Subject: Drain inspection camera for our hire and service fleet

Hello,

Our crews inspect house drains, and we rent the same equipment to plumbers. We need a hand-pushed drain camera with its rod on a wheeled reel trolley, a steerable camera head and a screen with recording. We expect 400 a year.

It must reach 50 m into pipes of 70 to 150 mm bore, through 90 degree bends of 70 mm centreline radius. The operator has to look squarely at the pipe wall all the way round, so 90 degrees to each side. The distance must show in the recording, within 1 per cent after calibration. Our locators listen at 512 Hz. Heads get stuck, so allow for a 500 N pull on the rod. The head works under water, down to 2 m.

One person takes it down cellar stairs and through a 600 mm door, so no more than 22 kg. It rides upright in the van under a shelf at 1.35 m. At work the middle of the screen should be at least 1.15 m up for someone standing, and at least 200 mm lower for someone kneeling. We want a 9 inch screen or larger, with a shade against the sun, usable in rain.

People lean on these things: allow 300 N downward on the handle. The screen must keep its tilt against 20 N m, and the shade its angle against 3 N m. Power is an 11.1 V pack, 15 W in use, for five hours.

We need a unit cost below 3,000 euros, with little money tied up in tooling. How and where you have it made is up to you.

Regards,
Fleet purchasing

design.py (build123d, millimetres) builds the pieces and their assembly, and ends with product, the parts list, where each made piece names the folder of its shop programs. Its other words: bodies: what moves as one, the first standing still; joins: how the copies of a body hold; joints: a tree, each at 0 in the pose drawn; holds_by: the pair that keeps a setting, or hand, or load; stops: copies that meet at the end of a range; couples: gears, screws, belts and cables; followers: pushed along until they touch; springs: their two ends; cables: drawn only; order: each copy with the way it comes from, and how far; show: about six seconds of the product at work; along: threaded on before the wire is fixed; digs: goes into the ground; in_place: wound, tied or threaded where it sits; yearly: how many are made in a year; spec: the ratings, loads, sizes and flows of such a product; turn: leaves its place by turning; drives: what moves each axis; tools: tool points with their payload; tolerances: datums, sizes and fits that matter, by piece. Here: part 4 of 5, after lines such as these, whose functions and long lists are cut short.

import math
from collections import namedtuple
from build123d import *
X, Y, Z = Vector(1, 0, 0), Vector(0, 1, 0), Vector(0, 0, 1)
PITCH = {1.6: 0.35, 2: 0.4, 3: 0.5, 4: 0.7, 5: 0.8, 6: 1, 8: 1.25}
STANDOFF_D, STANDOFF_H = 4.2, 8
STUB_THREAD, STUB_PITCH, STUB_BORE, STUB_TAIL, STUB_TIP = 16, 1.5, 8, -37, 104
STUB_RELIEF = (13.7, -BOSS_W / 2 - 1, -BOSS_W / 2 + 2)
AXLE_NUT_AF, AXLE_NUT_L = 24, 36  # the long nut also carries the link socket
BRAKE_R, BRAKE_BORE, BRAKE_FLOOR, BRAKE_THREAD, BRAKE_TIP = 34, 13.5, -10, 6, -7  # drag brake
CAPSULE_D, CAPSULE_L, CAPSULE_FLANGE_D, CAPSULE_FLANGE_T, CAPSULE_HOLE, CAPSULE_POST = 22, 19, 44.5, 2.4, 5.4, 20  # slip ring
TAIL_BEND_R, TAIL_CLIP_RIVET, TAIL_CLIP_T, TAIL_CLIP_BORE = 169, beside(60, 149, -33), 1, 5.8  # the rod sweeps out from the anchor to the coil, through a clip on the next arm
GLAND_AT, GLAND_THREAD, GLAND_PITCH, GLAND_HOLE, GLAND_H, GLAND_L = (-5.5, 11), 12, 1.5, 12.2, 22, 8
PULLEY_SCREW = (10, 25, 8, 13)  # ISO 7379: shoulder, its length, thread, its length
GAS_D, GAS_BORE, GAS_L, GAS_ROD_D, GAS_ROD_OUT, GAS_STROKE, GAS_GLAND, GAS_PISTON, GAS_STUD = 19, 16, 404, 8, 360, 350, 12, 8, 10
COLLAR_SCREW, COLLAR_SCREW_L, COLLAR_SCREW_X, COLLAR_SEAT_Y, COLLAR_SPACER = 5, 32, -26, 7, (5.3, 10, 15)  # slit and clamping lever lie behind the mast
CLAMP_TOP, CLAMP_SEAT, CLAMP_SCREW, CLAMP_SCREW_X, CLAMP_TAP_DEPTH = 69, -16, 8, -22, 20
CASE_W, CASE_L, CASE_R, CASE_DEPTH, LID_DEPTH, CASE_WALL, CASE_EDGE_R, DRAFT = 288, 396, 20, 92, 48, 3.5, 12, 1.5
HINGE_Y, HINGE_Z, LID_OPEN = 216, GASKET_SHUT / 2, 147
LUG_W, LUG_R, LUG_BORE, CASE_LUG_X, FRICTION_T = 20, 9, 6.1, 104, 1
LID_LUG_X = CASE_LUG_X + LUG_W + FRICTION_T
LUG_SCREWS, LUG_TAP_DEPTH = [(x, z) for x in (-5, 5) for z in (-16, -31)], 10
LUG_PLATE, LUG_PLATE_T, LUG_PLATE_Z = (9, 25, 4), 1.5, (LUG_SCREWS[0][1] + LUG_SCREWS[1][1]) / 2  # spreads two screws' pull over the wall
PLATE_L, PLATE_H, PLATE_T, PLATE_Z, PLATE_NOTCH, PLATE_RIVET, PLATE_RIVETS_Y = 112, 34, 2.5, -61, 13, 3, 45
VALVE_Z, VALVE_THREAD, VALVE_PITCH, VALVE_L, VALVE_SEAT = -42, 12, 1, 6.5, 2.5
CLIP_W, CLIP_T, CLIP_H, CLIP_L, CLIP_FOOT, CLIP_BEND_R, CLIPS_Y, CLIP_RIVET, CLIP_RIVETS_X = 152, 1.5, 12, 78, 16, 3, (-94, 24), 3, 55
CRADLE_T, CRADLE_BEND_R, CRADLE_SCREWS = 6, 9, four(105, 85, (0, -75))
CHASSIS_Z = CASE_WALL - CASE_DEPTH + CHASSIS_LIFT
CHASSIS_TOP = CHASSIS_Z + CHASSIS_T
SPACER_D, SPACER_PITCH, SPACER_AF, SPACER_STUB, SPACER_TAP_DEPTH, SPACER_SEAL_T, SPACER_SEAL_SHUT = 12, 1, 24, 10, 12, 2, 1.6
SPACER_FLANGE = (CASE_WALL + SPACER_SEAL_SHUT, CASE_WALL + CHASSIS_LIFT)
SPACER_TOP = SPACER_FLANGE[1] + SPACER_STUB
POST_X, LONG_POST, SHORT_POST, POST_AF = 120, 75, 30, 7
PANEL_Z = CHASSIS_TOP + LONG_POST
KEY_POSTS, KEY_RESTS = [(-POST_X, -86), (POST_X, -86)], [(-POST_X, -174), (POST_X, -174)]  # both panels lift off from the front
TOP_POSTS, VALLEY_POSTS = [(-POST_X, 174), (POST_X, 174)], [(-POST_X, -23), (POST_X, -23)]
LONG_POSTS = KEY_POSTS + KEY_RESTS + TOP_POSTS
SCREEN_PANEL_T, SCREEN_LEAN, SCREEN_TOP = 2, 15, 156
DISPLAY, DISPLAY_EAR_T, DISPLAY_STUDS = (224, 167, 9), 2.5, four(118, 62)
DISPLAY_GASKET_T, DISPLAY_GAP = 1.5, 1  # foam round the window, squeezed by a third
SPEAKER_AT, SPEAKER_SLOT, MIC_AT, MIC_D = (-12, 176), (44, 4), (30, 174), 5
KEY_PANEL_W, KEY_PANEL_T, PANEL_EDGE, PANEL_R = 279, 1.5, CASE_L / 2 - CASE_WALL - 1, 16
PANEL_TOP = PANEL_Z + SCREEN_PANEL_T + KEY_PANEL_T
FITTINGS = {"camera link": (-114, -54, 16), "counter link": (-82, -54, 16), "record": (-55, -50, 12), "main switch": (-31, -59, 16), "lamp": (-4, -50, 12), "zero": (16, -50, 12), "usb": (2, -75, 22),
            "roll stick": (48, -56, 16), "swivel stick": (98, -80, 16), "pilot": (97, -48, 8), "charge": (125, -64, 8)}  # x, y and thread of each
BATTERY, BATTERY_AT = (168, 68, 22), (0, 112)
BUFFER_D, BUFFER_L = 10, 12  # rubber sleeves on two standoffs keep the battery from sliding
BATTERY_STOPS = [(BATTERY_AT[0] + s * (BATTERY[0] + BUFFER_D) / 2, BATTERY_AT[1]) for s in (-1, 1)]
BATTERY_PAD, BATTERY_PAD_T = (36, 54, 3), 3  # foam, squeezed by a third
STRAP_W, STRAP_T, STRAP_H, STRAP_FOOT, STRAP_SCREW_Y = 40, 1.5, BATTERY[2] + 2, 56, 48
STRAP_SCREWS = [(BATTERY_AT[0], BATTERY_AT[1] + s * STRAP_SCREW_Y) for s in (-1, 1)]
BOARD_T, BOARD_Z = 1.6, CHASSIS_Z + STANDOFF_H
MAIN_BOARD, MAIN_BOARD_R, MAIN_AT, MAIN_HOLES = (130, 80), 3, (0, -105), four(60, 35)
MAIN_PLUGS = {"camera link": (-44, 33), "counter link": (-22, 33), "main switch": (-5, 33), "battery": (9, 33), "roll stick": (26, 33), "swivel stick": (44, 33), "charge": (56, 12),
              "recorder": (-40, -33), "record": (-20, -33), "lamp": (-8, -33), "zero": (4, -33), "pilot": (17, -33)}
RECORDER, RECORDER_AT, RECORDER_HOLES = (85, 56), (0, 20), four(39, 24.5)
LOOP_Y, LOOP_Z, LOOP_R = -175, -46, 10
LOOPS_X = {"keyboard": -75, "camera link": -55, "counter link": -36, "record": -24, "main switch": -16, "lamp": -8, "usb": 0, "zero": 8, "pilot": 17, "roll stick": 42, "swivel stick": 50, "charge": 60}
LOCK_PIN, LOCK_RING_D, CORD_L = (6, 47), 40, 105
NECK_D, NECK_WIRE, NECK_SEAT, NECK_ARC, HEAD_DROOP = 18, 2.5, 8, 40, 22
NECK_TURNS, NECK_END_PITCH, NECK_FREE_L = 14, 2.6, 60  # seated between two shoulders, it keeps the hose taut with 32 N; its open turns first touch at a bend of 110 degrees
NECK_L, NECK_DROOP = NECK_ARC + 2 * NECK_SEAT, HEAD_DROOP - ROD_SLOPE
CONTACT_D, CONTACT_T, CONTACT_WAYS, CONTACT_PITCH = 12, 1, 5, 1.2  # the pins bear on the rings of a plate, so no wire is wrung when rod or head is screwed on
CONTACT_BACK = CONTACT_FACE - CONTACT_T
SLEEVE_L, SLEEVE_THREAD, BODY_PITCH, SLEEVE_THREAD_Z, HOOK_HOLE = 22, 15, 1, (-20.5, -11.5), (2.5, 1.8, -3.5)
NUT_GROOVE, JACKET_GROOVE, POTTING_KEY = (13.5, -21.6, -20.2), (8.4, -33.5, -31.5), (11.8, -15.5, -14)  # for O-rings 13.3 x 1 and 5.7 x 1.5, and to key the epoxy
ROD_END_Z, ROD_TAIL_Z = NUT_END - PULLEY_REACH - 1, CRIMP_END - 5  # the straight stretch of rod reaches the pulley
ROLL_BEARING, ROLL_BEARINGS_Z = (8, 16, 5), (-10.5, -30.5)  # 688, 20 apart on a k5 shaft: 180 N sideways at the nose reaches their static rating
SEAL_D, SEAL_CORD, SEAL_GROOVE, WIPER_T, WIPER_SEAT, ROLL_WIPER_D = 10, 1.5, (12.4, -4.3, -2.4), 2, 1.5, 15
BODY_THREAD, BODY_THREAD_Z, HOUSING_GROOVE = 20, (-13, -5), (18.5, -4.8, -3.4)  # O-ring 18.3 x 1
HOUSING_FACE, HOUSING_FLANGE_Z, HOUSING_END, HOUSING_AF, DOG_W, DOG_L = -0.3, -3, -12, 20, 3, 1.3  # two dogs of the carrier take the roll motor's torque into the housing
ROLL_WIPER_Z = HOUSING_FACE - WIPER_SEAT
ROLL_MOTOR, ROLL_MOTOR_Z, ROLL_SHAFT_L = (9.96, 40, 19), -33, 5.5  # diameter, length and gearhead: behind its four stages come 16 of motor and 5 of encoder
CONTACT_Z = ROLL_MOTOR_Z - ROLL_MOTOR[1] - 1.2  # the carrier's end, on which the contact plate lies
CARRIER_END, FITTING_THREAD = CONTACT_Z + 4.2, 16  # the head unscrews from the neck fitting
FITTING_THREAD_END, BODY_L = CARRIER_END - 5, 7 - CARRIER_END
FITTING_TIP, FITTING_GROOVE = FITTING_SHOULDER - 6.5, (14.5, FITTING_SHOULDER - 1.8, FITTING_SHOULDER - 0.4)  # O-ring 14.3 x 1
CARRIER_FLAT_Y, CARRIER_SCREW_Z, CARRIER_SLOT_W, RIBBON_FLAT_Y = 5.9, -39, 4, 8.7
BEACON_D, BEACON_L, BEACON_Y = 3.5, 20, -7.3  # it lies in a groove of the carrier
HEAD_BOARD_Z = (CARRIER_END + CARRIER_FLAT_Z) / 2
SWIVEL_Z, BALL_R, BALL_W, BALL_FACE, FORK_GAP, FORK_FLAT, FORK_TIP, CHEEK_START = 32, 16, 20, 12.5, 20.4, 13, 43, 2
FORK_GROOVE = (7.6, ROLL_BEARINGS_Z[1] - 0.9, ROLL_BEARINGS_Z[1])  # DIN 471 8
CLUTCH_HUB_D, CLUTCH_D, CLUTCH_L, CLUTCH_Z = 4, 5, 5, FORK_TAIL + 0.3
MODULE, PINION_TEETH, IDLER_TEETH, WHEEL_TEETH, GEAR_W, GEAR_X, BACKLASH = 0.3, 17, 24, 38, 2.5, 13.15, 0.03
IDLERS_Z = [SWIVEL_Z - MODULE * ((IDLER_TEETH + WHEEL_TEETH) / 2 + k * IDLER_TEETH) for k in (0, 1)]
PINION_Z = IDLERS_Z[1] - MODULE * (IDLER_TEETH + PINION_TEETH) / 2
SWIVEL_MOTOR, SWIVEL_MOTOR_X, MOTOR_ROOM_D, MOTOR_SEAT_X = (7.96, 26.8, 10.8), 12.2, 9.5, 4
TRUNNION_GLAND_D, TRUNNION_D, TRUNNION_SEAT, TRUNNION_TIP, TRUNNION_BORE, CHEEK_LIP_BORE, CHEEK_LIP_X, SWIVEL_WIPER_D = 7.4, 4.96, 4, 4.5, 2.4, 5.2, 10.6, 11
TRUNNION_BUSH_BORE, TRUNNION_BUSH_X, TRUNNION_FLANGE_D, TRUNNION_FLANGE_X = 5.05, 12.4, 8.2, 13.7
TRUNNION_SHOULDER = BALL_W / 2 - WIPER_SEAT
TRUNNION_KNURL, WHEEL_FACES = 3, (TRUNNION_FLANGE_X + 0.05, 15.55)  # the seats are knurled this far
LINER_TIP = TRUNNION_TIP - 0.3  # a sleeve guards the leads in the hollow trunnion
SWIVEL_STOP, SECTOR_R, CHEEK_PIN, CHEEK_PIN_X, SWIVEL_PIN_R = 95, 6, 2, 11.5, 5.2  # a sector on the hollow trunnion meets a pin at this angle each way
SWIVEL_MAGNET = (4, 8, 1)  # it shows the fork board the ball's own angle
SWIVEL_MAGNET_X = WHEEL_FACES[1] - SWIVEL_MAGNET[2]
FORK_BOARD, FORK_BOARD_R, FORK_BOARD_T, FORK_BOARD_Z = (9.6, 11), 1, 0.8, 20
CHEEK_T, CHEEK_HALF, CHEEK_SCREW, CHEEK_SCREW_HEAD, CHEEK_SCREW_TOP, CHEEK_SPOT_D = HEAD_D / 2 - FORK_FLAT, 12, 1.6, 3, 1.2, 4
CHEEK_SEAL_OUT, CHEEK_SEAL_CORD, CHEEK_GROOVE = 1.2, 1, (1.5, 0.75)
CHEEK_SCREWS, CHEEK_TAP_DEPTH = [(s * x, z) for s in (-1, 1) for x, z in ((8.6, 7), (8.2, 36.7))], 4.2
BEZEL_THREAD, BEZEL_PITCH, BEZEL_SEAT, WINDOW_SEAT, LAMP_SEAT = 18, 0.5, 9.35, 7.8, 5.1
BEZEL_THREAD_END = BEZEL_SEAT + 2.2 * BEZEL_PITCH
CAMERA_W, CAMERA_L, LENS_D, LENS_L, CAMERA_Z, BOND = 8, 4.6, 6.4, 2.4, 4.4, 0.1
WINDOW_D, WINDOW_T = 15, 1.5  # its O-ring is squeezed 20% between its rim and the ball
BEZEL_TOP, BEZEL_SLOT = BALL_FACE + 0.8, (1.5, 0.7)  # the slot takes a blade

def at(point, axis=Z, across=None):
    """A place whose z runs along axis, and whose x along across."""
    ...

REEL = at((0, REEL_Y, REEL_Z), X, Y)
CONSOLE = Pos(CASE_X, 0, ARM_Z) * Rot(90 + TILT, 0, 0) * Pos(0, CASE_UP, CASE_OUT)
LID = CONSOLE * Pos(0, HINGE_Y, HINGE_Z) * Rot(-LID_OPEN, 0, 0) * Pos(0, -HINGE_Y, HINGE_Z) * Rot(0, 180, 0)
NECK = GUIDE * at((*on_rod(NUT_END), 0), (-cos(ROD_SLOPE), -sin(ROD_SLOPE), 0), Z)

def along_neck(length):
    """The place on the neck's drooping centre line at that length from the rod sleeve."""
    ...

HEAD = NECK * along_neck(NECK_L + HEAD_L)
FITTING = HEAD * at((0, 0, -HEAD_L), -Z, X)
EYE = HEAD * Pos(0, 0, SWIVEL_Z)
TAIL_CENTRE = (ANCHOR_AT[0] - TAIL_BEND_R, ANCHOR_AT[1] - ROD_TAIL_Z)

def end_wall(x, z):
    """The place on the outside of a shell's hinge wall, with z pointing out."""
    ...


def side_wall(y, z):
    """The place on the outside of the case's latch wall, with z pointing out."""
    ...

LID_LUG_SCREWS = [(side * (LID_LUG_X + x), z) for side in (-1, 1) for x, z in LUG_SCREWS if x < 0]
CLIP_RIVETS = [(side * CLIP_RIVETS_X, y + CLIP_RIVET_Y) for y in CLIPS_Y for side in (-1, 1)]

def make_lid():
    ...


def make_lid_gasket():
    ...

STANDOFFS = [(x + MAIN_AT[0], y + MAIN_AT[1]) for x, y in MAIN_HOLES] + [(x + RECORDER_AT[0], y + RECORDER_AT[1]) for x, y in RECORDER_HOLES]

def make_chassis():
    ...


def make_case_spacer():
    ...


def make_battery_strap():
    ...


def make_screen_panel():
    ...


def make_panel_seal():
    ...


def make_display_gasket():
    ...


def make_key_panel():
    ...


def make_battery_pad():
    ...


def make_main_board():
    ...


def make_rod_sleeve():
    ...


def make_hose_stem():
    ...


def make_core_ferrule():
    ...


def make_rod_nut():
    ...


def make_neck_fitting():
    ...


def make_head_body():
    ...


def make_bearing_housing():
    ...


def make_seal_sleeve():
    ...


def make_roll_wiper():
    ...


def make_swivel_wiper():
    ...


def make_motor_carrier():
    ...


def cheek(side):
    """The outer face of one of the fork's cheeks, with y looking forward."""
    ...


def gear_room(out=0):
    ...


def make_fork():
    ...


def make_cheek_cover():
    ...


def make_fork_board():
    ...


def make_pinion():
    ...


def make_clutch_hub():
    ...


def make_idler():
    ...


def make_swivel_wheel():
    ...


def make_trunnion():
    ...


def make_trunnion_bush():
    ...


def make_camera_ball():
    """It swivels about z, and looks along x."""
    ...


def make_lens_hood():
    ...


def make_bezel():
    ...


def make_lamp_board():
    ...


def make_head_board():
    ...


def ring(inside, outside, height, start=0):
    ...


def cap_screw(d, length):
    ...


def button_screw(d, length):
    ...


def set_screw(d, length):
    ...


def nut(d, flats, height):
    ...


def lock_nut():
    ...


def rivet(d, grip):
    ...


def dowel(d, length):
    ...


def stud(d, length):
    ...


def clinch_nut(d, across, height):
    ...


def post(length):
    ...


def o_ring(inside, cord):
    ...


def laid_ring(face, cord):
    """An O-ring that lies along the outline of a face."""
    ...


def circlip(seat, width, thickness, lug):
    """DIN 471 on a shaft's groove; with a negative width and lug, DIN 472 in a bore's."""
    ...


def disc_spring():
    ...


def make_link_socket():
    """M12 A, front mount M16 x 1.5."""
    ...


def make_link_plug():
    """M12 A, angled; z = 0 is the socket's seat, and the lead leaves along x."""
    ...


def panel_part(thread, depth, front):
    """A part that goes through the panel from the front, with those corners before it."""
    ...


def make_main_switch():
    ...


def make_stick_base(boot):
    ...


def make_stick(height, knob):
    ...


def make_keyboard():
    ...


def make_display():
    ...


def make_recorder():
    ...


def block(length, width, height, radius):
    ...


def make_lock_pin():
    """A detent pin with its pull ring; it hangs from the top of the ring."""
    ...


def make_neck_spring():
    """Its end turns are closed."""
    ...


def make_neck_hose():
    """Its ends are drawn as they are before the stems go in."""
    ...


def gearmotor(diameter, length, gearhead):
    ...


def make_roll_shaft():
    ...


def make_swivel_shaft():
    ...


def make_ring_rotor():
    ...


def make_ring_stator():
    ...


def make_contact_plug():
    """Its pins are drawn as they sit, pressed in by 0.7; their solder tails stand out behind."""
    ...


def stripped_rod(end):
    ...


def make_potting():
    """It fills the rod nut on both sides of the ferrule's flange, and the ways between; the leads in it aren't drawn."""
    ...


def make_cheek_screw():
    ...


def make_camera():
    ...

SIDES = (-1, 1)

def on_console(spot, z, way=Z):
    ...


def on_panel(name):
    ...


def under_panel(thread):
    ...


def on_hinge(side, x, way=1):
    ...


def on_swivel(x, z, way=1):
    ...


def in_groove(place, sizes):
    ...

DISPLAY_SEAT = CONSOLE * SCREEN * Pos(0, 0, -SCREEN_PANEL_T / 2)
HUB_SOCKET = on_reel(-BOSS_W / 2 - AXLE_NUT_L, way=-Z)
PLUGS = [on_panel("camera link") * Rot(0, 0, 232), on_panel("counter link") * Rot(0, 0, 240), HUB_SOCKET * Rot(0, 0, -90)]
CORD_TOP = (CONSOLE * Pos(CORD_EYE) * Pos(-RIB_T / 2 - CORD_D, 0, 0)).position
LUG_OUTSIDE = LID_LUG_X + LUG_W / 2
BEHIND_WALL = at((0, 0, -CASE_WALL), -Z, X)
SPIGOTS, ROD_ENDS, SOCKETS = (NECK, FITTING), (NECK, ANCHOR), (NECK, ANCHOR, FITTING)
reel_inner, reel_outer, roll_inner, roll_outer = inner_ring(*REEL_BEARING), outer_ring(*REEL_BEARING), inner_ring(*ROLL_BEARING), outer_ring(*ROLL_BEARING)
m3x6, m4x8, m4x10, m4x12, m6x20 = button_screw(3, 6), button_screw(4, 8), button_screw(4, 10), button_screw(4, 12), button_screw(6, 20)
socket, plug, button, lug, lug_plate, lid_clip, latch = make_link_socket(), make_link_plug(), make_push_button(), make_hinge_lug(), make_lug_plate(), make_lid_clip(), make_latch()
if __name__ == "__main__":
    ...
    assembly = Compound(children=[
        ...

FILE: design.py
        *[CONSOLE * side_wall(side * PLATE_RIVETS_Y, PLATE_Z) * Pos(0, 0, PLATE_T) * rivet(PLATE_RIVET, PLATE_T + CASE_WALL) for side in SIDES],  # Plate rivet
        CONSOLE * side_wall(0, VALVE_Z) * ring(VALVE_THREAD, 20, 3),  # Vent seal-1
        CONSOLE * side_wall(0, VALVE_Z) * Pos(0, 0, VALVE_SEAT) * panel_part(VALVE_THREAD, VALVE_L, [(22, 0), (22, 5.5, -2.5), (0, 5.5)]),  # Vent valve-1
        *[CONSOLE * at((side * CASE_LUG_X, HINGE_Y, HINGE_Z), X, Y) * lug for side in SIDES],  # Hinge lug
        *[LID * at((-side * LID_LUG_X, HINGE_Y, HINGE_Z), X, Y) * lug for side in SIDES],  # Hinge lug
        *[CONSOLE * end_wall(side * CASE_LUG_X + x, LUG_PLATE_Z) * BEHIND_WALL * lug_plate for side in SIDES for x, _ in LUG_SCREWS[::2]],  # Lug plate
        *[LID * end_wall(x, LUG_PLATE_Z) * BEHIND_WALL * lug_plate for x, _ in LID_LUG_SCREWS[::2]],  # Lug plate
        *[CONSOLE * end_wall(side * CASE_LUG_X + x, z) * BEHIND_WALL * Pos(0, 0, LUG_PLATE_T) * m4x12 for side in SIDES for x, z in LUG_SCREWS],  # Lug screw
        *[LID * end_wall(x, z) * BEHIND_WALL * Pos(0, 0, LUG_PLATE_T) * m4x12 for x, z in LID_LUG_SCREWS],  # Lug screw
        *[on_hinge(side, CASE_LUG_X + LUG_W / 2) * ring(6.2, 18, FRICTION_T) for side in SIDES],  # Friction washer
        *[on_hinge(side, LUG_OUTSIDE) * ring(6.4, 12, 1.6) for side in SIDES],  # Hinge washer
        *[on_hinge(side, LUG_OUTSIDE + x) * disc_spring() for x in (1.6, 2.3) for side in SIDES],  # Disc spring
        *[on_hinge(side, LUG_OUTSIDE + 3.1) * cap_screw(6, 55) for side in SIDES],  # Hinge bolt
        *[on_hinge(side, CASE_LUG_X - LUG_W / 2, -1) * lock_nut() for side in SIDES],  # Hinge nut
        LID * make_lid(),  # Lid-1
        LID * make_lid_gasket(),  # Lid gasket-1
        *[LID * Pos(0, y, CASE_WALL - LID_DEPTH) * lid_clip for y in CLIPS_Y],  # Lid clip
        *[LID * Pos(x, y, CASE_WALL + CLIP_T - LID_DEPTH) * rivet(CLIP_RIVET, CASE_WALL + CLIP_T) for x, y in CLIP_RIVETS],  # Clip rivet
        Pos(CORD_TOP - Z * CORD_L) * Rot(0, 0, 90) * make_lock_pin(),  # Lock pin-1

        on_console((0, 0), CHASSIS_Z) * make_chassis(),  # Chassis-1
        *[on_console(spot, -CASE_DEPTH) * make_case_spacer() for spot in CRADLE_SCREWS],  # Case spacer
        *[on_console(spot, SPACER_FLANGE[0] - CASE_DEPTH, -Z) * ring(SPACER_D, SPACER_AF, SPACER_SEAL_T) for spot in CRADLE_SCREWS],  # Spacer seal
        *[on_console(spot, CHASSIS_TOP) * nut(SPACER_D, 18, 6) for spot in CRADLE_SCREWS],  # Spacer nut
        *[on_console(spot, CHASSIS_Z, -Z) * clinch_nut(4, 7.9, 2) for spot in STRAP_SCREWS],  # Strap nut
        *[on_console(spot, CHASSIS_Z) * ring(3, STANDOFF_D, STANDOFF_H) for spot in STANDOFFS + BATTERY_STOPS],  # Standoff
        *[on_console(spot, CHASSIS_TOP) * ring(STANDOFF_D - 0.2, BUFFER_D, BUFFER_L) for spot in BATTERY_STOPS],  # Battery buffer
        on_console(MAIN_AT, BOARD_Z) * make_main_board(),  # Main board-1
        on_console(RECORDER_AT, BOARD_Z) * make_recorder(),  # Recorder-1
        *[on_console(spot, BOARD_Z + BOARD_T) * m3x6 for spot in STANDOFFS],  # Board screw
        on_console(BATTERY_AT, CHASSIS_TOP) * block(*BATTERY, 6),  # Battery-1
        on_console(BATTERY_AT, CHASSIS_TOP) * make_battery_strap(),  # Battery strap-1
        on_console(BATTERY_AT, CHASSIS_TOP + STRAP_H - BATTERY_PAD_T) * make_battery_pad(),  # Battery pad-1
        *[on_console(spot, CHASSIS_TOP + STRAP_T) * button_screw(4, 6) for spot in STRAP_SCREWS],  # Strap screw
        *[on_console(spot, CHASSIS_TOP) * post(LONG_POST) for spot in LONG_POSTS],  # Long post
        *[on_console(spot, CHASSIS_TOP) * post(SHORT_POST) for spot in VALLEY_POSTS],  # Short post
        *[on_console(spot, CHASSIS_Z, -Z) * m4x10 for spot in LONG_POSTS + VALLEY_POSTS],  # Post screw
        on_console((0, 0), PANEL_TOP - KEY_PANEL_T) * make_key_panel(),  # Key panel-1
        CONSOLE * make_screen_panel(),  # Screen panel-1
        CONSOLE * make_panel_seal(),  # Panel seal-1
        *[on_console(spot, PANEL_TOP) * m4x12 for spot in KEY_POSTS],  # Key panel screw
        *[on_console(spot, CHASSIS_TOP + length + SCREEN_PANEL_T) * m4x10 for length, spots in ((LONG_POST, TOP_POSTS), (SHORT_POST, VALLEY_POSTS)) for spot in spots],  # Screen panel screw
        DISPLAY_SEAT * make_display(),  # Display-1
        DISPLAY_SEAT * Pos(0, 0, -DISPLAY_GASKET_T) * make_display_gasket(),  # Display gasket-1
        *[DISPLAY_SEAT * at((x, y, SCREEN_PANEL_T), -Z) * stud(3, 8) for x, y in DISPLAY_STUDS],  # Display stud
        *[DISPLAY_SEAT * at((x, y, -DISPLAY_EAR_T), -Z) * nut(3, 5.5, 2.4) for x, y in DISPLAY_STUDS],  # Display nut
        on_console(SPEAKER_AT, PANEL_Z, -Z) * block(53, 20, 8, 1),  # Speaker-1
        on_console(MIC_AT, PANEL_Z, -Z) * dowel(9.7, 4.5),  # Microphone-1
        on_console((0, 0), PANEL_TOP) * make_keyboard(),  # Keyboard-1
        *[place * socket for place in (on_panel("camera link"), HUB_SOCKET)],  # Link socket
        *[place * plug for place in PLUGS[::2]],  # Link plug
        on_panel("counter link") * make_link_socket(),  # Counter socket-1
        PLUGS[1] * make_link_plug(),  # Counter plug-1
        on_panel("main switch") * make_main_switch(),  # Main switch-1
        on_panel("record") * button,  # Record button-1
        *[on_panel(name) * button for name in ("lamp", "zero")],  # Push button
        on_panel("usb") * panel_part(22, 24, [(28, 0), (28, 3), (26, 3), (26, 9, -2), (0, 9)]),  # USB socket-1
        on_panel("pilot") * panel_part(8, 18, [(10, 0), (10, 1.5, 0.5), (5, 1.5), (5, 2.5, -0.9), (0, 2.5)]),  # Pilot lamp-1
        on_panel("charge") * panel_part(8, 13, [(11, 0), (11, 2), (5.6, 2), (5.6, -8), (2, -8), (2, 0), (0, 0)]),  # Charge socket-1
        on_panel("roll stick") * make_stick_base(24),  # Roll stick base-1
        on_panel("roll stick") * make_stick(28, 10),  # Roll stick-1
        on_panel("swivel stick") * make_stick_base(30),  # Swivel stick base-1
        on_panel("swivel stick") * make_stick(37, 12),  # Swivel stick-1
        *[place * nut(22, 25, 3) for place in under_panel(22)],  # Panel nut M22
        *[place * nut(16, 19, 2.8) for place in under_panel(16)],  # Panel nut M16
        *[place * nut(12, 14, 2.5) for place in under_panel(12)],  # Panel nut M12
        *[place * nut(8, 10, 2) for place in under_panel(8)],  # Panel nut M8

        NECK * stripped_rod(ROD_END_Z),  # Rod end-1
        *[place * make_core_ferrule() for place in ROD_ENDS],  # Core ferrule
        *[place * make_rod_nut() for place in ROD_ENDS],  # Rod nut
        *[in_groove(place, JACKET_GROOVE) * o_ring(5.7, 1.5) for place in ROD_ENDS],  # Jacket seal
        *[in_groove(place, NUT_GROOVE) * o_ring(13.3, 1) for place in ROD_ENDS],  # Nut seal
        *[place * make_potting() for place in ROD_ENDS],  # Potting
        *[place * ring(0, CONTACT_D, CONTACT_T, CONTACT_BACK) for place in SOCKETS],  # Contact plate
        *[place * make_contact_plug() for place in SOCKETS],  # Contact plug
        NECK * make_rod_sleeve(),  # Rod sleeve-1
        NECK * make_neck_spring(),  # Neck spring-1
        NECK * make_neck_hose(),  # Neck hose-1
        *[place * make_hose_stem() for place in SPIGOTS],  # Hose stem
        FITTING * make_neck_fitting(),  # Neck fitting-1
        in_groove(FITTING, FITTING_GROOVE) * o_ring(14.3, 1),  # Fitting seal-1
        HEAD * make_head_body(),  # Head body-1
        HEAD * make_bearing_housing(),  # Bearing housing-1
        in_groove(HEAD, HOUSING_GROOVE) * o_ring(18.3, 1),  # Body seal-1
        in_groove(HEAD, SEAL_GROOVE) * o_ring(9.8, SEAL_CORD),  # Roll seal-1
        HEAD * Pos(0, 0, ROLL_WIPER_Z) * make_roll_wiper(),  # Roll wiper-1
        HEAD * make_seal_sleeve(),  # Seal sleeve-1
        HEAD * make_motor_carrier(),  # Motor carrier-1
        HEAD * Pos(0, BEACON_Y, CARRIER_END + 0.5) * dowel(BEACON_D, BEACON_L),  # Beacon-1
        HEAD * Pos(0, 0, ROLL_MOTOR_Z) * gearmotor(*ROLL_MOTOR),  # Roll motor-1
        HEAD * Pos(0, 0, ROLL_MOTOR_Z) * make_roll_shaft(),  # Roll motor shaft-1
        HEAD * Pos(0, 0, CLUTCH_Z) * make_clutch_hub(),  # Clutch hub-1
        HEAD * ring(CLUTCH_HUB_D - 0.08, CLUTCH_D + 0.08, CLUTCH_L, CLUTCH_Z),  # Clutch ring-1
        HEAD * at((ROLL_MOTOR[0] / 2 + 4, 0, CARRIER_SCREW_Z), X) * set_screw(3, 4),  # Motor screw-1
        HEAD * at((0, CARRIER_FLAT_Y, HEAD_BOARD_Z), Y, -X) * make_head_board(),  # Head board-1
        HEAD * make_ring_stator(),  # Head slip ring stator-1
        HEAD * make_ring_rotor(),  # Head slip ring rotor-1
        *[HEAD * Pos(0, 0, z) * roll_inner for z in ROLL_BEARINGS_Z],  # Roll bearing inner
        *[HEAD * Pos(0, 0, z) * roll_outer for z in ROLL_BEARINGS_Z],  # Roll bearing outer
        HEAD * Pos(0, 0, FORK_GROOVE[1] + 0.05) * circlip(FORK_GROOVE[0], 1.5, 0.8, 3.2),  # Fork circlip-1
        HEAD * make_fork(),  # Fork-1
        *[HEAD * cheek(side) * Pos(0, 0, -CHEEK_GROOVE[1] / 2) * laid_ring(gear_room(CHEEK_SEAL_OUT), CHEEK_SEAL_CORD) for side in SIDES],  # Cheek seal
        *[HEAD * cheek(side) * make_cheek_cover() for side in SIDES],  # Cheek cover
        *[HEAD * cheek(side) * Pos(x, y, CHEEK_SCREW_TOP) * make_cheek_screw() for side in SIDES for x, y in CHEEK_SCREWS],  # Cheek screw
        HEAD * cheek(-1) * Pos(0, FORK_BOARD_Z) * make_fork_board(),  # Fork board-1
        on_swivel(SWIVEL_MOTOR_X, PINION_Z) * gearmotor(*SWIVEL_MOTOR),  # Swivel motor-1
        on_swivel(GEAR_X, PINION_Z) * make_swivel_shaft(),  # Swivel motor shaft-1
        on_swivel(GEAR_X, PINION_Z) * make_pinion(),  # Pinion-1
        *[on_swivel(CHEEK_PIN_X, z) * dowel(CHEEK_PIN, 5) for z in IDLERS_Z],  # Idler pin
        *[on_swivel(GEAR_X, z) * Rot(0, 0, 180 * k / IDLER_TEETH) * make_idler() for k, z in enumerate(IDLERS_Z)],  # Idler

        on_swivel(-CHEEK_PIN_X, SWIVEL_Z + SWIVEL_PIN_R, -1) * dowel(CHEEK_PIN, 4),  # Swivel stop pin-1
        on_swivel(0, SWIVEL_Z) * Rot(0, 0, 180 / WHEEL_TEETH) * make_swivel_wheel(),  # Swivel wheel-1
        on_swivel(0, SWIVEL_Z, -1) * make_trunnion(),  # Trunnion-1
        on_swivel(-SWIVEL_MAGNET_X, SWIVEL_Z, -1) * ring(*SWIVEL_MAGNET),  # Swivel magnet-1
        *[on_swivel(0, SWIVEL_Z, side) * make_trunnion_bush() for side in SIDES],  # Trunnion bush
        on_swivel(0, SWIVEL_Z, -1) * ring(1.7, TRUNNION_BORE + 0.04, WHEEL_FACES[1] - LINER_TIP, LINER_TIP),  # Lead liner-1
        *[on_swivel(side * (CHEEK_LIP_X + TRUNNION_BUSH_X) / 2, SWIVEL_Z) * o_ring(4.8, SEAL_CORD) for side in SIDES],  # Swivel seal
        *[on_swivel(side * TRUNNION_SHOULDER, SWIVEL_Z, side) * make_swivel_wiper() for side in SIDES],  # Swivel wiper
        on_swivel(0, SWIVEL_Z) * make_camera_ball(),  # Camera ball-1
        EYE * Pos(0, 0, LAMP_SEAT + BOND) * Rot(0, 0, 90) * make_lamp_board(),  # Lamp board-1
        EYE * Pos(0, 0, CAMERA_Z) * make_camera(),  # Camera-1
        EYE * Pos(0, 0, CAMERA_Z + LENS_L) * make_lens_hood(),  # Lens hood-1
        EYE * ring(0, WINDOW_D, WINDOW_T, WINDOW_SEAT),  # Window-1
        EYE * Pos(0, 0, WINDOW_SEAT + WINDOW_T / 2) * o_ring(14.8, 1),  # Window seal-1
        EYE * make_bezel(),  # Bezel-1
    ])


# ---- The product

STAINLESS, FREE_STAINLESS, MARINE, ALLOY, SHEET = "stainless steel 304", "stainless steel 303", "stainless steel 316", "aluminium 6061-T6", "aluminium 5052-H32"
STEEL, ORANGE, BLACK, BLACK_PAINT, BARE, ANODISED = "stainless steel", "#f05a10 paint", "black plastic", "black paint", "aluminium", "black anodised"
WORLD = Location()
POLES = ((-1, "red plastic"), (1, BLACK))
FINE_PAIR = [(0.2 * side, finish) for side, finish in POLES]
BATTERY_LEADS = ((-1, 1.6, "red plastic"), (0, 1.6, BLACK), (1, 1, "yellow plastic"))  # plus, minus and thermistor
CASE = "stock protective case 320 x 410 x 145, polypropylene, drilled to drawing"
ROLL_DRIVE = "planetary gear motor 10 x 40 mm, 5 V 0.15 A, 256:1, 0.1 N m, with magnetic encoder"
SWIVEL_DRIVE = "planetary gear motor 8 x 27 mm, 5 V 0.2 A, 64:1, 0.028 N m"
MAST_SPRING = "stainless gas spring 8/19, stroke 350, 764 long, M8 ends, 65 N"
ROD = "glass-fibre push cable 6 mm, polyamide jacket, five conductors of 0.25 mm2 and a 75 ohm coax"


def made(name, material, finish, **more):
    return {name: {"folder": name.lower().replace(" ", "_"), "material": material, "finish": finish, **more}}


def bought(name, what, material, finish, grams, **more):
    return {name: {"bought": what, "material": material, "finish": finish, "grams": grams, **more}}


def standard(finish, names):
    return {name: {"bought": what, "finish": finish} for name, what in names.items()}


def thread(male, d, pitch, start, end):
    return {"male": male, "d": d, "pitch": pitch, "from": [0, 0, start], "to": [0, 0, end]}


def copies(name, last, first=1):
    return [f"{name}-{k}" for k in range(first, last + 1)]


def one(*names):
    return [f"{name}-1" for name in names]


def spot(place, point=(0, 0, 0)):
    return [round(v, 3) for v in (place * Pos(point)).position]


def way(place, direction):
    return [round(v, 6) for v in (place * Pos(Vector(direction).normalized())).position - place.position]


def hinge(name, on, moves, place, axis=Z, **more):
    return {"name": name, "type": "hinge", "on": on, "moves": moves, "at": spot(place), "axis": way(place, axis), **more}


def put(names, place, direction, travel):
    return {"put": names, "from": way(place, direction), "travel": travel}


def group(name, first, *steps):
    return {"group": name, "steps": [{"put": first}, *steps]}


def cable(d, finish, *points):
    return {"d": d, "finish": finish, "through": [[body, spot(place, point), way(place, direction)] for body, place, point, direction in points]}


def round_reel(body, radius, angle, z, direction):
    """A cable's point at that place on the reel; its direction is outward, forward and along the axis."""
    return body, REEL * Rot(0, 0, angle), (radius, 0, z), direction


def round_tail(angle, z):
    """A point of the rod's sweep from the anchor to the coil."""
    return "reel", REEL * Pos(TAIL_CENTRE) * Rot(0, 0, angle), (TAIL_BEND_R, 0, z), Y


def in_hose(x, length):
    """A point of the neck's lead."""
    return "rod" if length < NECK_L / 2 else "head", NECK * along_neck(length), (x, 0, 0), Z


def to_head_board(x, finish, *points):
    """A lead that comes from behind the roll motor, up the slot in the carrier."""
    return cable(0.3, finish, *[("head", HEAD, point, direction) for point, direction in (
        *points, ((x, 5.4, CONTACT_Z + 1.7), Z), ((x, 6.5, CARRIER_END - 0.2), (0, 1, 0.6)), ((x, CARRIER_FLAT_Y + 1.1, CARRIER_END + 2), Z))])


def to_main(name, *points, d=2.4, finish="grey plastic", beside=0):
    """A lead that ends in its keyed plug on the main board."""
    x, y = MAIN_PLUGS[name]
    return cable(d, finish, *points, ("console", CONSOLE, (MAIN_AT[0] + x + beside, MAIN_AT[1] + y, BOARD_Z + BOARD_T + 1), -Z))


def to_recorder(d, finish, x, y, *points):
    return cable(d, finish, *points, ("console", CONSOLE, (RECORDER_AT[0] + x, RECORDER_AT[1] + y, BOARD_Z + 7), -Z))


def slack(name, x, y, depth):
    """A lead's loop of slack, from that place under the key panel to the foot of the case, where it turns back."""
    lane = LOOPS_X[name]
    heading = Vector(lane - x, LOOP_Y - y).normalized()
    return [("console", CONSOLE, point, direction) for point, direction in (
        ((x, y, PANEL_TOP - depth), -Z), (Vector(x, y, PANEL_TOP - depth - LOOP_R) + LOOP_R * heading, heading),
        ((lane, LOOP_Y, LOOP_Z + LOOP_R), -Y), ((lane, LOOP_Y - LOOP_R, LOOP_Z), -Z), ((lane, LOOP_Y, LOOP_Z - LOOP_R), Y))]


def tail(name, depth):
    return slack(name, *FITTINGS[name][:2], depth)


def over_main(x, y):
    """Where a lead that comes from its loop starts down to that place of the main board."""
    return "console", CONSOLE, (MAIN_AT[0] + x, MAIN_AT[1] + y - 1.5 * LOOP_R, LOOP_Z - LOOP_R), Y


def plug_end(body, k, sign):
    return body, PLUGS[k], (32, 0, 27), sign * X


def rod_plug(k, rod):
    """The steps that make up one end of the rod."""
    place, nut_name = ROD_ENDS[k - 1], f"rod nut {k}"
    return group(rod.lower(), one(rod), put([f"Core ferrule-{k}"], place, Z, 20), group(nut_name, [f"Rod nut-{k}"], put([f"Jacket seal-{k}"], place, -Z, 15), put([f"Nut seal-{k}"], place, Z, 15)),
                 put([f"@{nut_name}"], place, -Z, 170), {"put": [f"Potting-{k}"], "in_place": "poured"}, put([f"Contact plate-{k}"], place, Z, 10))


ROD_PLUG = ("Core ferrule", "Rod nut", "Jacket seal", "Nut seal", "Potting", "Contact plate")
BODIES = {
    "frame": one("Leg"),
    "left wheel": ["Wheel rim-1", "Tyre-1", "Hub cap-1"], "right wheel": ["Wheel rim-2", "Tyre-2", "Hub cap-2"],
    "reel": [*one("Hub", "Hub circlip", "Hub seal", "Cage", "Rear ring", "Arc plate", "Hub slip ring body", "Hub cover", "Rod coil", "Rod tail", "Rod anchor", "Tail clip"), *copies("Reel bearing outer", 2),
             *copies("Hub screw", 6), *copies("Ring rivet", 12), *copies("Arc rivet", 3), *copies("Slip ring post", 3), *copies("Slip ring screw", 6), *copies("Screw seal", 3), *copies("Cover screw", 6),
             *copies("Anchor stud", 2), *copies("Anchor nut", 2), *copies("Tail gland", 2), *[f"{name}-2" for name in ROD_PLUG], "Contact plug-2"],
    "pulley": ["Pulley-1", *copies("Pulley bush", 2)], "counter": one("Counter wheel", "Counter magnet"), "pinch arm": one("Pinch arm", "Counter bush"), "pinch roller": one("Pinch roller"),
    "mast": one("Upper mast", "Mast plug", "Gas spring body", "Side arm", "Arm plug", "Grip", "Stop pin", "End cap", "End screw"),
    "console": [*one("Tilt clamp", "Lever stud", "Lever", "Cradle", "Case", "Type plate", "Vent valve", "Chassis", "Main board", "Recorder", "Battery", "Battery strap", "Key panel", "Screen panel", "Display", "Speaker",
                     "Microphone", "Keyboard", "Main switch", "Record button", "USB socket", "Pilot lamp", "Charge socket", "Roll stick base", "Swivel stick base", "Panel nut M22", "Vent seal",
                     "Battery pad", "Link socket", "Link plug", "Counter socket", "Counter plug", "Panel seal", "Display gasket"),
                *[copy for name, count in {"Shelf screw": 2, "Cradle screw": 4, "Latch spring": 2, "Side pin": 2, "Plate rivet": 2, "Hinge lug": 2, "Lug screw": 8, "Friction washer": 2, "Hinge washer": 2, "Disc spring": 4,
                                           "Hinge bolt": 2, "Hinge nut": 2, "Case spacer": 4, "Spacer seal": 4, "Spacer nut": 4, "Strap nut": 2, "Standoff": 10, "Battery buffer": 2, "Board screw": 8, "Strap screw": 2, "Long post": 6, "Short post": 2, "Post screw": 8, "Lug plate": 4,
                                           "Display stud": 4, "Display nut": 4, "Key panel screw": 2, "Screen panel screw": 4, "Push button": 2, "Panel nut M16": 5, "Panel nut M12": 3, "Panel nut M8": 2}.items() for copy in copies(name, count)]],
    "lid": [*one("Lid", "Lid gasket"), *copies("Lid clip", 2), *copies("Clip rivet", 4), *copies("Hinge lug", 4, 3), *copies("Lug plate", 6, 5), *copies("Lug screw", 12, 9)],
    "lower latch": ["Latch-1"], "upper latch": ["Latch-2"], "handle": one("Handle"), "roll stick": one("Roll stick"), "swivel stick": one("Swivel stick"), "lock pin": one("Lock pin"),
    "rod": one("Rod end", *ROD_PLUG, "Contact plug", "Rod sleeve", "Neck spring", "Neck hose", "Hose stem"),
    "head": [*one("Neck fitting", "Fitting seal", "Head body", "Bearing housing", "Body seal", "Roll seal", "Roll wiper", "Motor carrier", "Beacon", "Roll motor", "Motor screw", "Head board", "Head slip ring stator"),
             "Hose stem-2", "Contact plug-3", "Contact plate-3", *copies("Roll bearing outer", 2)],
    "fork": [*one("Fork", "Seal sleeve", "Roll motor shaft", "Clutch hub", "Clutch ring", "Head slip ring rotor", "Fork circlip", "Swivel motor", "Swivel stop pin", "Fork board"), *copies("Cheek screw", 8),
             *[copy for name in ("Roll bearing inner", "Cheek cover", "Cheek seal", "Idler pin", "Trunnion bush", "Swivel seal") for copy in copies(name, 2)]],
    "pinion": one("Pinion", "Swivel motor shaft"), "front idler": ["Idler-1"], "rear idler": ["Idler-2"],
    "ball": [*one("Camera ball", "Swivel wheel", "Trunnion", "Swivel magnet", "Lead liner", "Lamp board", "Camera", "Lens hood", "Window", "Window seal", "Bezel"), *copies("Swivel wiper", 2)],
}

product = {
    "name": "Push-rod sewer camera with reel trolley, console and pan-and-rotate head",
    "yearly": 400,
    "pieces": {
        **made("Leg", STAINLESS, STEEL), **made("Foot tube", STAINLESS, STEEL), **made("Axle tube", STAINLESS, STEEL), **made("Lower mast", STAINLESS, STEEL),
        **made("Axle bush", STAINLESS, STEEL), **made("Reel boss", STAINLESS, STEEL), **made("Guide saddle", STAINLESS, STEEL), **made("Wheel axle", FREE_STAINLESS, STEEL),
        **made("Stub axle", FREE_STAINLESS, STEEL, threads=[thread(True, STUB_THREAD, STUB_PITCH, STUB_TAIL, STUB_RELIEF[1])]),
        **made("Axle nut", "brass C360", "nickel", threads=[thread(False, STUB_THREAD, STUB_PITCH, 0, AXLE_NUT_L)]),
        **made("Hub", ALLOY, BARE), **made("Bearing spacer", ALLOY, BARE), **made("Cage", SHEET, ORANGE), **made("Rear ring", SHEET, "dark grey paint"), **made("Arc plate", SHEET, BARE),
        **made("Hub cover", ALLOY, ORANGE), **made("Brake seat", "brass C360", "brass"), **made("Brake plunger", "brass C360", "brass"), **made("Brake pad", "felt", "grey felt"),
        **made("Brake spring", STAINLESS, STEEL), **made("Pinch spring", STAINLESS, STEEL),
        **made("Guide body", ALLOY, BARE), **made("Guide back", ALLOY, BARE), **made("Guide cover", SHEET, BARE), **made("Counter wheel", FREE_STAINLESS, STEEL),
        **made("Pinch arm", ALLOY, BARE), **made("Pinch roller", "acetal (POM)", BLACK), **made("Pulley", ALLOY, BARE), **made("Counter board", "FR4", "green plastic"),
        **made("Mast liner", "acetal (POM)", BLACK), **made("Collar", ALLOY, BARE), **made("Upper mast", STAINLESS, STEEL), **made("Side arm", STAINLESS, STEEL), **made("Arm plug", STAINLESS, STEEL), **made("Mast plug", STAINLESS, STEEL), **made("Spring foot", FREE_STAINLESS, STEEL),
        **made("Tilt clamp", ALLOY, ORANGE), **made("End cap", ALLOY, ORANGE), **made("Cradle", SHEET, BLACK_PAINT),
        **made("Lid clip", SHEET, "dark grey paint"), **made("Hinge lug", ALLOY, ORANGE), **made("Type plate", SHEET, ORANGE), **made("Display gasket", "foam", "black rubber"),
        **made("Chassis", SHEET, BARE), **made("Battery strap", SHEET, BARE), **made("Key panel", SHEET, BARE), **made("Screen panel", SHEET, BLACK_PAINT), **made("Main board", "FR4", "green plastic"),
        **made("Core ferrule", MARINE, STEEL), **made("Rod nut", MARINE, STEEL, threads=[thread(True, SLEEVE_THREAD, BODY_PITCH, CONTACT_BACK, NUT_GROOVE[2])]),
        **made("Rod sleeve", MARINE, STEEL, threads=[thread(False, SLEEVE_THREAD, BODY_PITCH, *SLEEVE_THREAD_Z)]),
        **made("Neck fitting", MARINE, STEEL, threads=[thread(True, FITTING_THREAD, BODY_PITCH, FITTING_TIP, FITTING_GROOVE[1])]),
        **made("Head body", MARINE, STEEL, threads=[thread(False, BODY_THREAD, BODY_PITCH, *BODY_THREAD_Z), thread(False, FITTING_THREAD, BODY_PITCH, FITTING_THREAD_END, CARRIER_END)]),
        **made("Bearing housing", MARINE, STEEL, threads=[thread(True, BODY_THREAD, BODY_PITCH, HOUSING_END, HOUSING_GROOVE[1])]), **made("Fork board", "FR4", "green plastic"),
        **made("Motor carrier", ALLOY, BARE), **made("Head board", "FR4", "green plastic"), **made("Fork", ALLOY, ANODISED), **made("Cheek cover", ALLOY, ANODISED),
        **made("Pinion", FREE_STAINLESS, STEEL), **made("Idler", "brass C360", "brass"), **made("Swivel wheel", FREE_STAINLESS, STEEL), **made("Trunnion", FREE_STAINLESS, STEEL),
        **made("Camera ball", ALLOY, ANODISED, threads=[{**thread(False, BEZEL_THREAD, BEZEL_PITCH, 0, 0), "from": [BALL_FACE, 0, 0], "to": [BEZEL_THREAD_END, 0, 0]}]),
        **made("Bezel", MARINE, STEEL, threads=[thread(True, BEZEL_THREAD, BEZEL_PITCH, BEZEL_TOP, BEZEL_THREAD_END + 0.1)]), **made("Lamp board", "FR4", "white plastic"),
        **made("Trunnion bush", "acetal (POM)", "grey plastic"), **made("Lug plate", STAINLESS, STEEL), **made("Battery pad", "foam", "black rubber"),
        **made("Rod anchor", ALLOY, ANODISED, threads=[thread(False, SLEEVE_THREAD, BODY_PITCH, *SLEEVE_THREAD_Z)]), **made("Hose stem", MARINE, STEEL),
        **made("Case spacer", FREE_STAINLESS, STEEL, threads=[thread(True, SPACER_D, SPACER_PITCH, SPACER_TOP, SPACER_FLANGE[1] + 1.5 * SPACER_PITCH)]), **made("Seal sleeve", "stainless steel 420", STEEL),
        **made("Clutch hub", FREE_STAINLESS, STEEL), **made("Roll wiper", "felt", "grey felt"), **made("Swivel wiper", "felt", "grey felt"), **made("Lens hood", "foam", "black rubber"),

        **standard(STEEL, {
            "Wheel washer": "ISO7089 M12", "Wheel clip": "DIN6799 9", "Reel bearing inner": "BEARING 6004", "Reel bearing outer": "BEARING 6004", "Hub screw": "ISO7380 M4x12", "Slip ring screw": "ISO7380 M4x8",
            "Cover screw": "ISO7380 M4x8", "Guide screw": "ISO4762 M4x35", "Guide bolt": "ISO10642 M6x16", "Sensor screw": "ISO4762 M2x5", "Pinch pivot": "ISO2338 4x26",
            "Roller pin": "ISO2338 4x22", "Pinch screw": "ISO4026 M8x8", "Pulley nut": "ISO4035 M8", "Collar screw": "ISO4026 M6x10", "Key screw": "ISO4762 M5x16", "Stop pin": "ISO2338 8x35", "Spring foot screw": "ISO7380 M6x10",
            "End screw": "ISO10642 M8x20", "Shelf screw": "ISO7380 M6x20", "Cradle screw": "ISO7380 M6x16", "Lug screw": "ISO7380 M4x12", "Hinge washer": "ISO7089 M6", "Hinge bolt": "ISO4762 M6x55",
            "Hinge nut": "ISO7040 M6", "Spacer nut": "ISO4035 M12x1", "Anchor nut": "ISO4032 M4", "Strap nut": "CLINCH M4", "Standoff": "STANDOFF M3x8", "Board screw": "ISO7380 M3x6", "Strap screw": "ISO7380 M4x6",
            "Post screw": "ISO7380 M4x10", "Key panel screw": "ISO7380 M4x12", "Display stud": "STUD M3x8", "Display nut": "ISO4032 M3", "Motor screw": "ISO4026 M3x4", "Roll bearing inner": "BEARING 688",
            "Roll bearing outer": "BEARING 688", "Idler pin": "ISO2338 2x5", "Swivel stop pin": "ISO2338 2x4", "Weld pin": "ISO2338 4x8"}),
        **standard(BARE, {"Ring rivet": "RIVET 4x4.5", "Arc rivet": "RIVET 3x4.5", "Plate rivet": "RIVET 3x6", "Clip rivet": "RIVET 3x5"}),
        **standard("black rubber", {"Jacket seal": "ORING 5.7x1.5", "Nut seal": "ORING 13.3x1", "Fitting seal": "ORING 14.3x1", "Body seal": "ORING 18.3x1", "Roll seal": "ORING 9.8x1.5", "Swivel seal": "ORING 4.8x1.5",
                                    "Window seal": "ORING 14.8x1", "Hub seal": "ORING 49x2"}),
        **bought("Sensor seal", "O-ring 54 x 2, NBR 70", "rubber NBR", "black rubber", 0.7), **bought("Cheek seal", "O-ring 26 x 1, NBR 70", "rubber NBR", "black rubber", 0.08),
        **standard(BLACK, {"Gland": "GLAND M12", "Tail gland": "GLAND M12"}), **standard(ORANGE, {"Anchor stud": "STUD M4x30"}), **standard("blackened steel", {"Screen panel screw": "ISO7380 M4x10"}),
        **bought("Case", f"{CASE}: base", "PP", BLACK, 780, threads=[{**thread(False, VALVE_THREAD, VALVE_PITCH, 0, 0), "from": spot(side_wall(0, VALVE_Z)), "to": spot(side_wall(0, VALVE_Z), (0, 0, -CASE_WALL))}]),
        **bought("Lid", f"{CASE}: lid", "PP", BLACK, 575), **bought("Lid gasket", f"{CASE}: hollow lid seal of EPDM sponge", "foam", "black rubber", 9),
        **bought("Latch", f"{CASE}: latch", "PA6", "#f07820 plastic", 23), **bought("Latch spring", f"{CASE}: latch spring 9 x 0.8 x 27, 1.1 N/mm", "stainless spring steel 301", STEEL, 0.9),
        **bought("Handle", f"{CASE}: folding handle", "PA6-GF30", "#d8501c plastic", 43), **bought("Side pin", f"{CASE}: pin for latch and handle", STAINLESS, STEEL, 10),
        **bought("Panel seal", "sponge edge seal, L section 7 x 3.5, EPDM, 1.4 m", "foam", "black rubber", 6),
        **bought("Hub cap", "push-on hub cap for a 30 mm hub", "HDPE", BLACK, 3), **bought("Tail clip", "nylon P-clip for a 6 mm cable", "PA6", BLACK, 0.5),
        **bought("Mast lever stud", "adjustable clamping lever M5 x 32, lever 45 mm, zinc", STAINLESS, STEEL, 9, threads=[thread(True, COLLAR_SCREW, 0.8, 0, -COLLAR_SCREW_L)]),
        **bought("Mast lever", "adjustable clamping lever M5 x 32, lever 45 mm, zinc", "zinc", BLACK_PAINT, 28), **bought("Mast lever spacer", "spacer sleeve 5.3 x 10 x 15, stainless", STAINLESS, STEEL, 6.7),
        **bought("Counter magnet", "disc magnet 6 x 4, magnetised across its diameter", "neodymium", "nickel", 0.85),
        **bought("Swivel magnet", "ring magnet 4 x 8 x 1, magnetised across its diameter", "neodymium", "nickel", 0.3),
        **bought("Neck hose", "thermoplastic hose SAE 100R7, 3/16 inch, polyester braid, 210 bar, least bend R20", "TPU", "black rubber", 5),
        **bought("Clutch ring", "tolerance ring 4 x 5 x 5, stainless, slips at 0.15 N m", "stainless spring steel 301", STEEL, 0.08, flexible=True),  # its waves aren't drawn
        **bought("Contact plug", "spring-pin connector 12.4 mm, 5 poles, 24 V 2 A", "PC", "gold", 0.7), **bought("Contact plate", "ring contact plate 12 mm for spring pins, 5 poles, 24 V 2 A", "FR4", "gold", 0.25),
        **bought("Screw seal", "bonded seal M4, 4.5 x 7 x 1, nitrile", STAINLESS, STEEL, 0.15), **bought("Spacer seal", "flat washer 12 x 24 x 2, EPDM", "rubber EPDM", "black rubber", 0.8),
        **bought("Core sleeve", "silicone tube 7.5 x 1.4", "silicone", "grey rubber", 0.3),
        **bought("Vent seal", "flat washer 12 x 20 x 3, EPDM", "rubber EPDM", "black rubber", 0.7), **bought("Lead liner", "PTFE sleeving 1.7 x 2.4", "PTFE", "white plastic", 0.04),
        **bought("Battery buffer", "rubber tube 4 x 3, 12 long", "rubber EPDM", "black rubber", 0.9), **bought("Potting", "epoxy potting compound", "resin", BLACK, 1.3),
        **bought("Slip ring post", "hexagon standoff M4 x 20, female-female", "brass C360", "nickel", 5, threads=[thread(False, 4, 0.7, 0, CAPSULE_POST)]),
        **bought("Gland nut", "gland lock nut M12 x 1.5", "brass C360", "nickel", 1.9, threads=[thread(False, GLAND_THREAD, GLAND_PITCH, 0, 2.8)]),
        **bought("Foot cap", "ferrule for tube 42", "rubber EPDM", "black rubber", 40),
        **bought("Wheel rim", "trolley wheel 240 x 68, bore 12, foam tyre", "PP", BLACK, 450), **bought("Tyre", "trolley wheel 240 x 68, bore 12, foam tyre", "foam", "black rubber", 380),
        **bought("Axle circlip", "shaft circlip DIN 471 20 x 1.2", "spring steel", "blackened steel", 1.3, flexible=True),
        **bought("Hub circlip", "bore circlip DIN 472 42 x 1.75", "spring steel", "blackened steel", 5.4, flexible=True),
        **bought("Fork circlip", "shaft circlip DIN 471 8 x 0.8", "spring steel", "blackened steel", 0.2, flexible=True),
        **bought("Hub slip ring body", "capsule slip ring 22 mm with flange, 6 ways, 24 V 2 A", "PC", BLACK, 24), **bought("Hub slip ring core", "capsule slip ring 22 mm with flange, 6 ways, 24 V 2 A", "PC", BLACK, 4),
        **bought("Rod coil", f"{ROD}, 59 m", "PA6", BLACK, 2700), **bought("Rod end", f"{ROD}, its free end", "PA6", BLACK, 7), **bought("Rod tail", f"{ROD}, its inner end", "PA6", BLACK, 1),
        **bought("Brake knob", "star knob 32, M6x16 stud, DIN 6336", "PA6-GF30", BLACK, 16, threads=[thread(True, BRAKE_THREAD, 1, 0, -16)]),
        **bought("Counter bush", "flanged plastic bush 8 x 10 x 7.5", "acetal (POM)", "grey plastic", 0.5), **bought("Pulley bush", "flanged plastic bush 10 x 12 x 10", "acetal (POM)", "grey plastic", 0.7),
        **bought("Pulley screw", "shoulder screw 10 x 25, M8, ISO 7379, stainless", STAINLESS, STEEL, 30, threads=[thread(True, 8, 1.25, 0, -PULLEY_SCREW[3])]),
        **bought("Gas spring body", MAST_SPRING, STAINLESS, STEEL, 300, threads=[thread(True, GAS_ROD_D, 1.25, 0, GAS_STUD)]),
        **bought("Gas spring rod", MAST_SPRING, STAINLESS, STEEL, 160, threads=[thread(True, GAS_ROD_D, 1.25, 0, -GAS_STUD)]), **bought("Grip", "handle grip 30 x 168", "rubber EPDM", "black rubber", 55),
        **bought("Lever stud", "flat clamping lever M8 x 32, lever 112 mm", STAINLESS, STEEL, 22, threads=[thread(True, CLAMP_SCREW, 1.25, 0, -32)]),
        **bought("Lever", "flat clamping lever M8 x 32, lever 112 mm", "zinc", "dark grey paint", 110),
        **bought("Vent valve", "pressure-equalising vent M12", "PA6", BLACK, 4, threads=[thread(True, VALVE_THREAD, VALVE_PITCH, 0, -VALVE_L)]),
        **bought("Friction washer", "friction washer 6.2 x 18 x 1", "phenolic laminate", "brown plastic", 0.3),
        **bought("Disc spring", "disc spring DIN 2093 A, 12.5 x 6.2 x 0.7, 660 N", "stainless spring steel 301", STEEL, 0.5, flexible=True),
        **bought("Lock pin", "detent pin 6 x 40 with ring, stainless", STAINLESS, STEEL, 16),
        **bought("Recorder", "video recorder module with text overlay, 12 V 4 W", "FR4", "green plastic", 60),
        **bought("Battery", "lithium-ion pack 3S3P 18650, 11.1 V 7.8 Ah, with protection board and thermistor", "PVC", "blue plastic", 450),
        **bought("Long post", "hexagon standoff M4 x 75, female-female", ALLOY, BARE, 7, threads=[thread(False, 4, 0.7, 0, 10), thread(False, 4, 0.7, LONG_POST, LONG_POST - 10)]),
        **bought("Short post", "hexagon standoff M4 x 30, female-female", ALLOY, BARE, 3, threads=[thread(False, 4, 0.7, 0, 10), thread(False, 4, 0.7, SHORT_POST, SHORT_POST - 10)]),
        **bought("Display", "10.4 inch TFT display 800 x 600 with bonded cover glass, 12 V 6 W", "glass", "#c4dcec plastic", 480),
        **bought("Speaker", "waterproof speaker 53 x 20, 8 ohm 2 W", "ABS", BLACK, 14), **bought("Microphone", "waterproof electret microphone 9.7 x 4.5", ALLOY, BLACK, 1),
        **bought("Keyboard", "self-adhesive membrane keyboard, USB, 5 V", "PC", "#c8cacc plastic", 45),
        **bought("Link socket", "sealed link socket, 8 poles, M12 coupling, M16 x 1.5 shank, 30 V 2 A", "brass C360", "nickel", 20, threads=[thread(True, 16, 1.5, 0, -10), thread(False, 12, 1, 10, 1)]),
        **bought("Link plug", "sealed link plug, 8 poles, M12 coupling, angled and moulded on its lead, 30 V 2 A", "PA6", BLACK, 23, threads=[thread(True, 12, 1, 10, 1.5)]),
        **bought("Counter socket", "sealed link socket, 4 poles, M12 coupling, M16 x 1.5 shank, 250 V 4 A", "brass C360", "nickel", 20, threads=[thread(True, 16, 1.5, 0, -10), thread(False, 12, 1, 10, 1)]),
        **bought("Counter plug", "sealed link plug, 4 poles, M12 coupling, angled and moulded on its lead, 250 V 4 A", "PA6", BLACK, 23, threads=[thread(True, 12, 1, 10, 1.5)]),
        **bought("Main switch", "sealed latching push switch 16 mm, oblong bezel, 24 V 5 A", "PC", "#34408c plastic", 14, threads=[thread(True, 16, 1.5, 0, -24)]),
        **bought("Record button", "sealed push button 12 mm, 24 V 1 A", "PC", "#34408c plastic", 6, threads=[thread(True, 12, 1, 0, -18)]),
        **bought("Push button", "sealed push button 12 mm, 24 V 1 A, black", "PC", BLACK, 6, threads=[thread(True, 12, 1, 0, -18)]),
        **bought("USB socket", "sealed USB panel socket 22 mm with cap", "PA6", BLACK, 18, threads=[thread(True, 22, 1, 0, -24)]),
        **bought("Pilot lamp", "sealed panel indicator lamp 8 mm, LED with resistor, 12 V DC", "brass C360", "nickel", 5, threads=[thread(True, 8, 0.75, 0, -18)]),
        **bought("Charge socket", "sealed DC panel socket 5.5 x 2.1, 24 V 3 A", "brass C360", "nickel", 4, threads=[thread(True, 8, 0.75, 0, -13)]),
        **bought("Roll stick base", "sealed self-centring Hall joystick, small, 5 V", "PA6", BLACK, 16, threads=[thread(True, 16, 1.5, 0, -26)]), **bought("Roll stick", "sealed self-centring Hall joystick, small, 5 V", "PA6", BLACK, 3),
        **bought("Swivel stick base", "sealed self-centring Hall joystick, large, 5 V", "PA6", BLACK, 20, threads=[thread(True, 16, 1.5, 0, -26)]), **bought("Swivel stick", "sealed self-centring Hall joystick, large, 5 V", "PA6", BLACK, 5),
        **bought("Panel nut M22", "panel nut M22 x 1", "brass C360", "nickel", 5, threads=[thread(False, 22, 1, 0, 3)]), **bought("Panel nut M16", "panel nut M16 x 1.5", "brass C360", "nickel", 3, threads=[thread(False, 16, 1.5, 0, 2.8)]),
        **bought("Panel nut M12", "panel nut M12 x 1", "brass C360", "nickel", 1.2, threads=[thread(False, 12, 1, 0, 2.5)]), **bought("Panel nut M8", "panel nut M8 x 0.75", "brass C360", "nickel", 0.6, threads=[thread(False, 8, 0.75, 0, 2)]),
        **bought("Neck spring", f"compression spring {NECK_D} x {NECK_WIRE} x {NECK_FREE_L}, {NECK_TURNS} turns, 8 N/mm", "stainless spring steel 301", STEEL, 26, flexible=True),
        **bought("Beacon", "512 Hz sonde, potted with its oscillator, 3.5 x 20, 5 V 20 mA", "copper", "copper", 1.1),
        **bought("Roll motor", ROLL_DRIVE, STAINLESS, STEEL, 17), **bought("Roll motor shaft", ROLL_DRIVE, STAINLESS, STEEL, 0.2),
        **bought("Swivel motor", SWIVEL_DRIVE, STAINLESS, STEEL, 7.5), **bought("Swivel motor shaft", SWIVEL_DRIVE, STAINLESS, STEEL, 0.2),
        **bought("Head slip ring stator", "through-bore slip ring 8 x 16, 8 ways, 24 V 0.5 A", "PC", BLACK, 2), **bought("Head slip ring rotor", "through-bore slip ring 8 x 16, 8 ways, 24 V 0.5 A", "PC", "gold", 1),
        **bought("Camera", "CMOS camera module 8 x 8 with lens, composite video, 5 V 0.3 W", "PC", BLACK, 1), **bought("Window", "sapphire window 15 x 1.5", "glass", "clear", 1.1),
        **bought("Cheek screw", "countersunk socket screw M1.6 x 4, stainless", STAINLESS, STEEL, 0.08, threads=[thread(True, CHEEK_SCREW, PITCH[CHEEK_SCREW], -0.7, -4)]),
    },
    "bodies": BODIES,
    # Screws, plain nuts, the bezel and the bearing housing go in with threadlocker; the trunnions, the panel screws, and the screws and rivets that pass the walls of case and lid, with sealant. Neither is drawn
    "joins": [
        # TIG welds
        *[[f"{a}-1", f"{b}-1", "weld"] for a, b in (("Foot tube", "Leg"), ("Axle tube", "Leg"), ("Lower mast", "Leg"), ("Reel boss", "Lower mast"), ("Guide saddle", "Lower mast"), ("Side arm", "Upper mast"),
                                                    ("Arm plug", "Side arm"), ("Mast plug", "Upper mast"))],
        *[[bush, "Axle tube-1", "weld"] for bush in copies("Axle bush", 2)],
        *[[copy, f"{seat}-1", "press"] for name, count, seat in (
            ("Foot cap", 2, "Foot tube"), ("Reel bearing inner", 2, "Stub axle"), ("Reel bearing outer", 2, "Hub"), ("Pulley bush", 2, "Pulley"), ("Pinch pivot", 1, "Guide body"), ("Roller pin", 1, "Guide body"),
            ("Grip", 1, "Side arm"), ("Stop pin", 1, "Side arm"), ("Side pin", 2, "Case"), ("Lid gasket", 1, "Lid"), ("Anchor stud", 2, "Cage"), ("Strap nut", 2, "Chassis"), ("Standoff", 10, "Chassis"),
            ("Core sleeve", 1, "Stub axle"), ("Hub slip ring core", 1, "Core sleeve"), ("Display stud", 4, "Screen panel"), ("Roll bearing inner", 2, "Fork"), ("Roll bearing outer", 1, "Bearing housing"),
            ("Idler pin", 2, "Fork"), ("Swivel stop pin", 1, "Fork"), ("Trunnion bush", 2, "Fork"), ("Counter bush", 1, "Pinch arm"), ("Weld pin", 1, "Reel boss"),
            ("Swivel wheel", 1, "Camera ball"), ("Trunnion", 1, "Camera ball"), ("Lead liner", 1, "Trunnion"), ("Clutch ring", 1, "Fork"), ("Clutch hub", 1, "Clutch ring"),
            ("Hose stem", 2, "Neck hose")) for copy in copies(name, count)],
        *[[f"Battery buffer-{k}", f"Standoff-{len(STANDOFFS) + k}", "press"] for k in (1, 2)],
        *[[copy, "Rear ring-1", "stake"] for copy in copies("Ring rivet", 12)],
        ["Weld pin-2", "Guide saddle-1", "press"], *[[f"Hub cap-{k}", f"Wheel rim-{k}", "press"] for k in (1, 2)],
        *[["Neck hose-1", spigot, "press"] for spigot in one("Rod sleeve", "Neck fitting")],
        *[[f"{name}-{k}", rod, "crimp"] for k, rod in enumerate(one("Rod end", "Rod tail"), 1) for name in ("Core ferrule", "Rod nut")],
        *[[f"{name}-{k}", f"Rod nut-{k}", "glue"] for k in (1, 2) for name in ("Potting", "Contact plate")], ["Contact plate-3", "Motor carrier-1", "glue"],
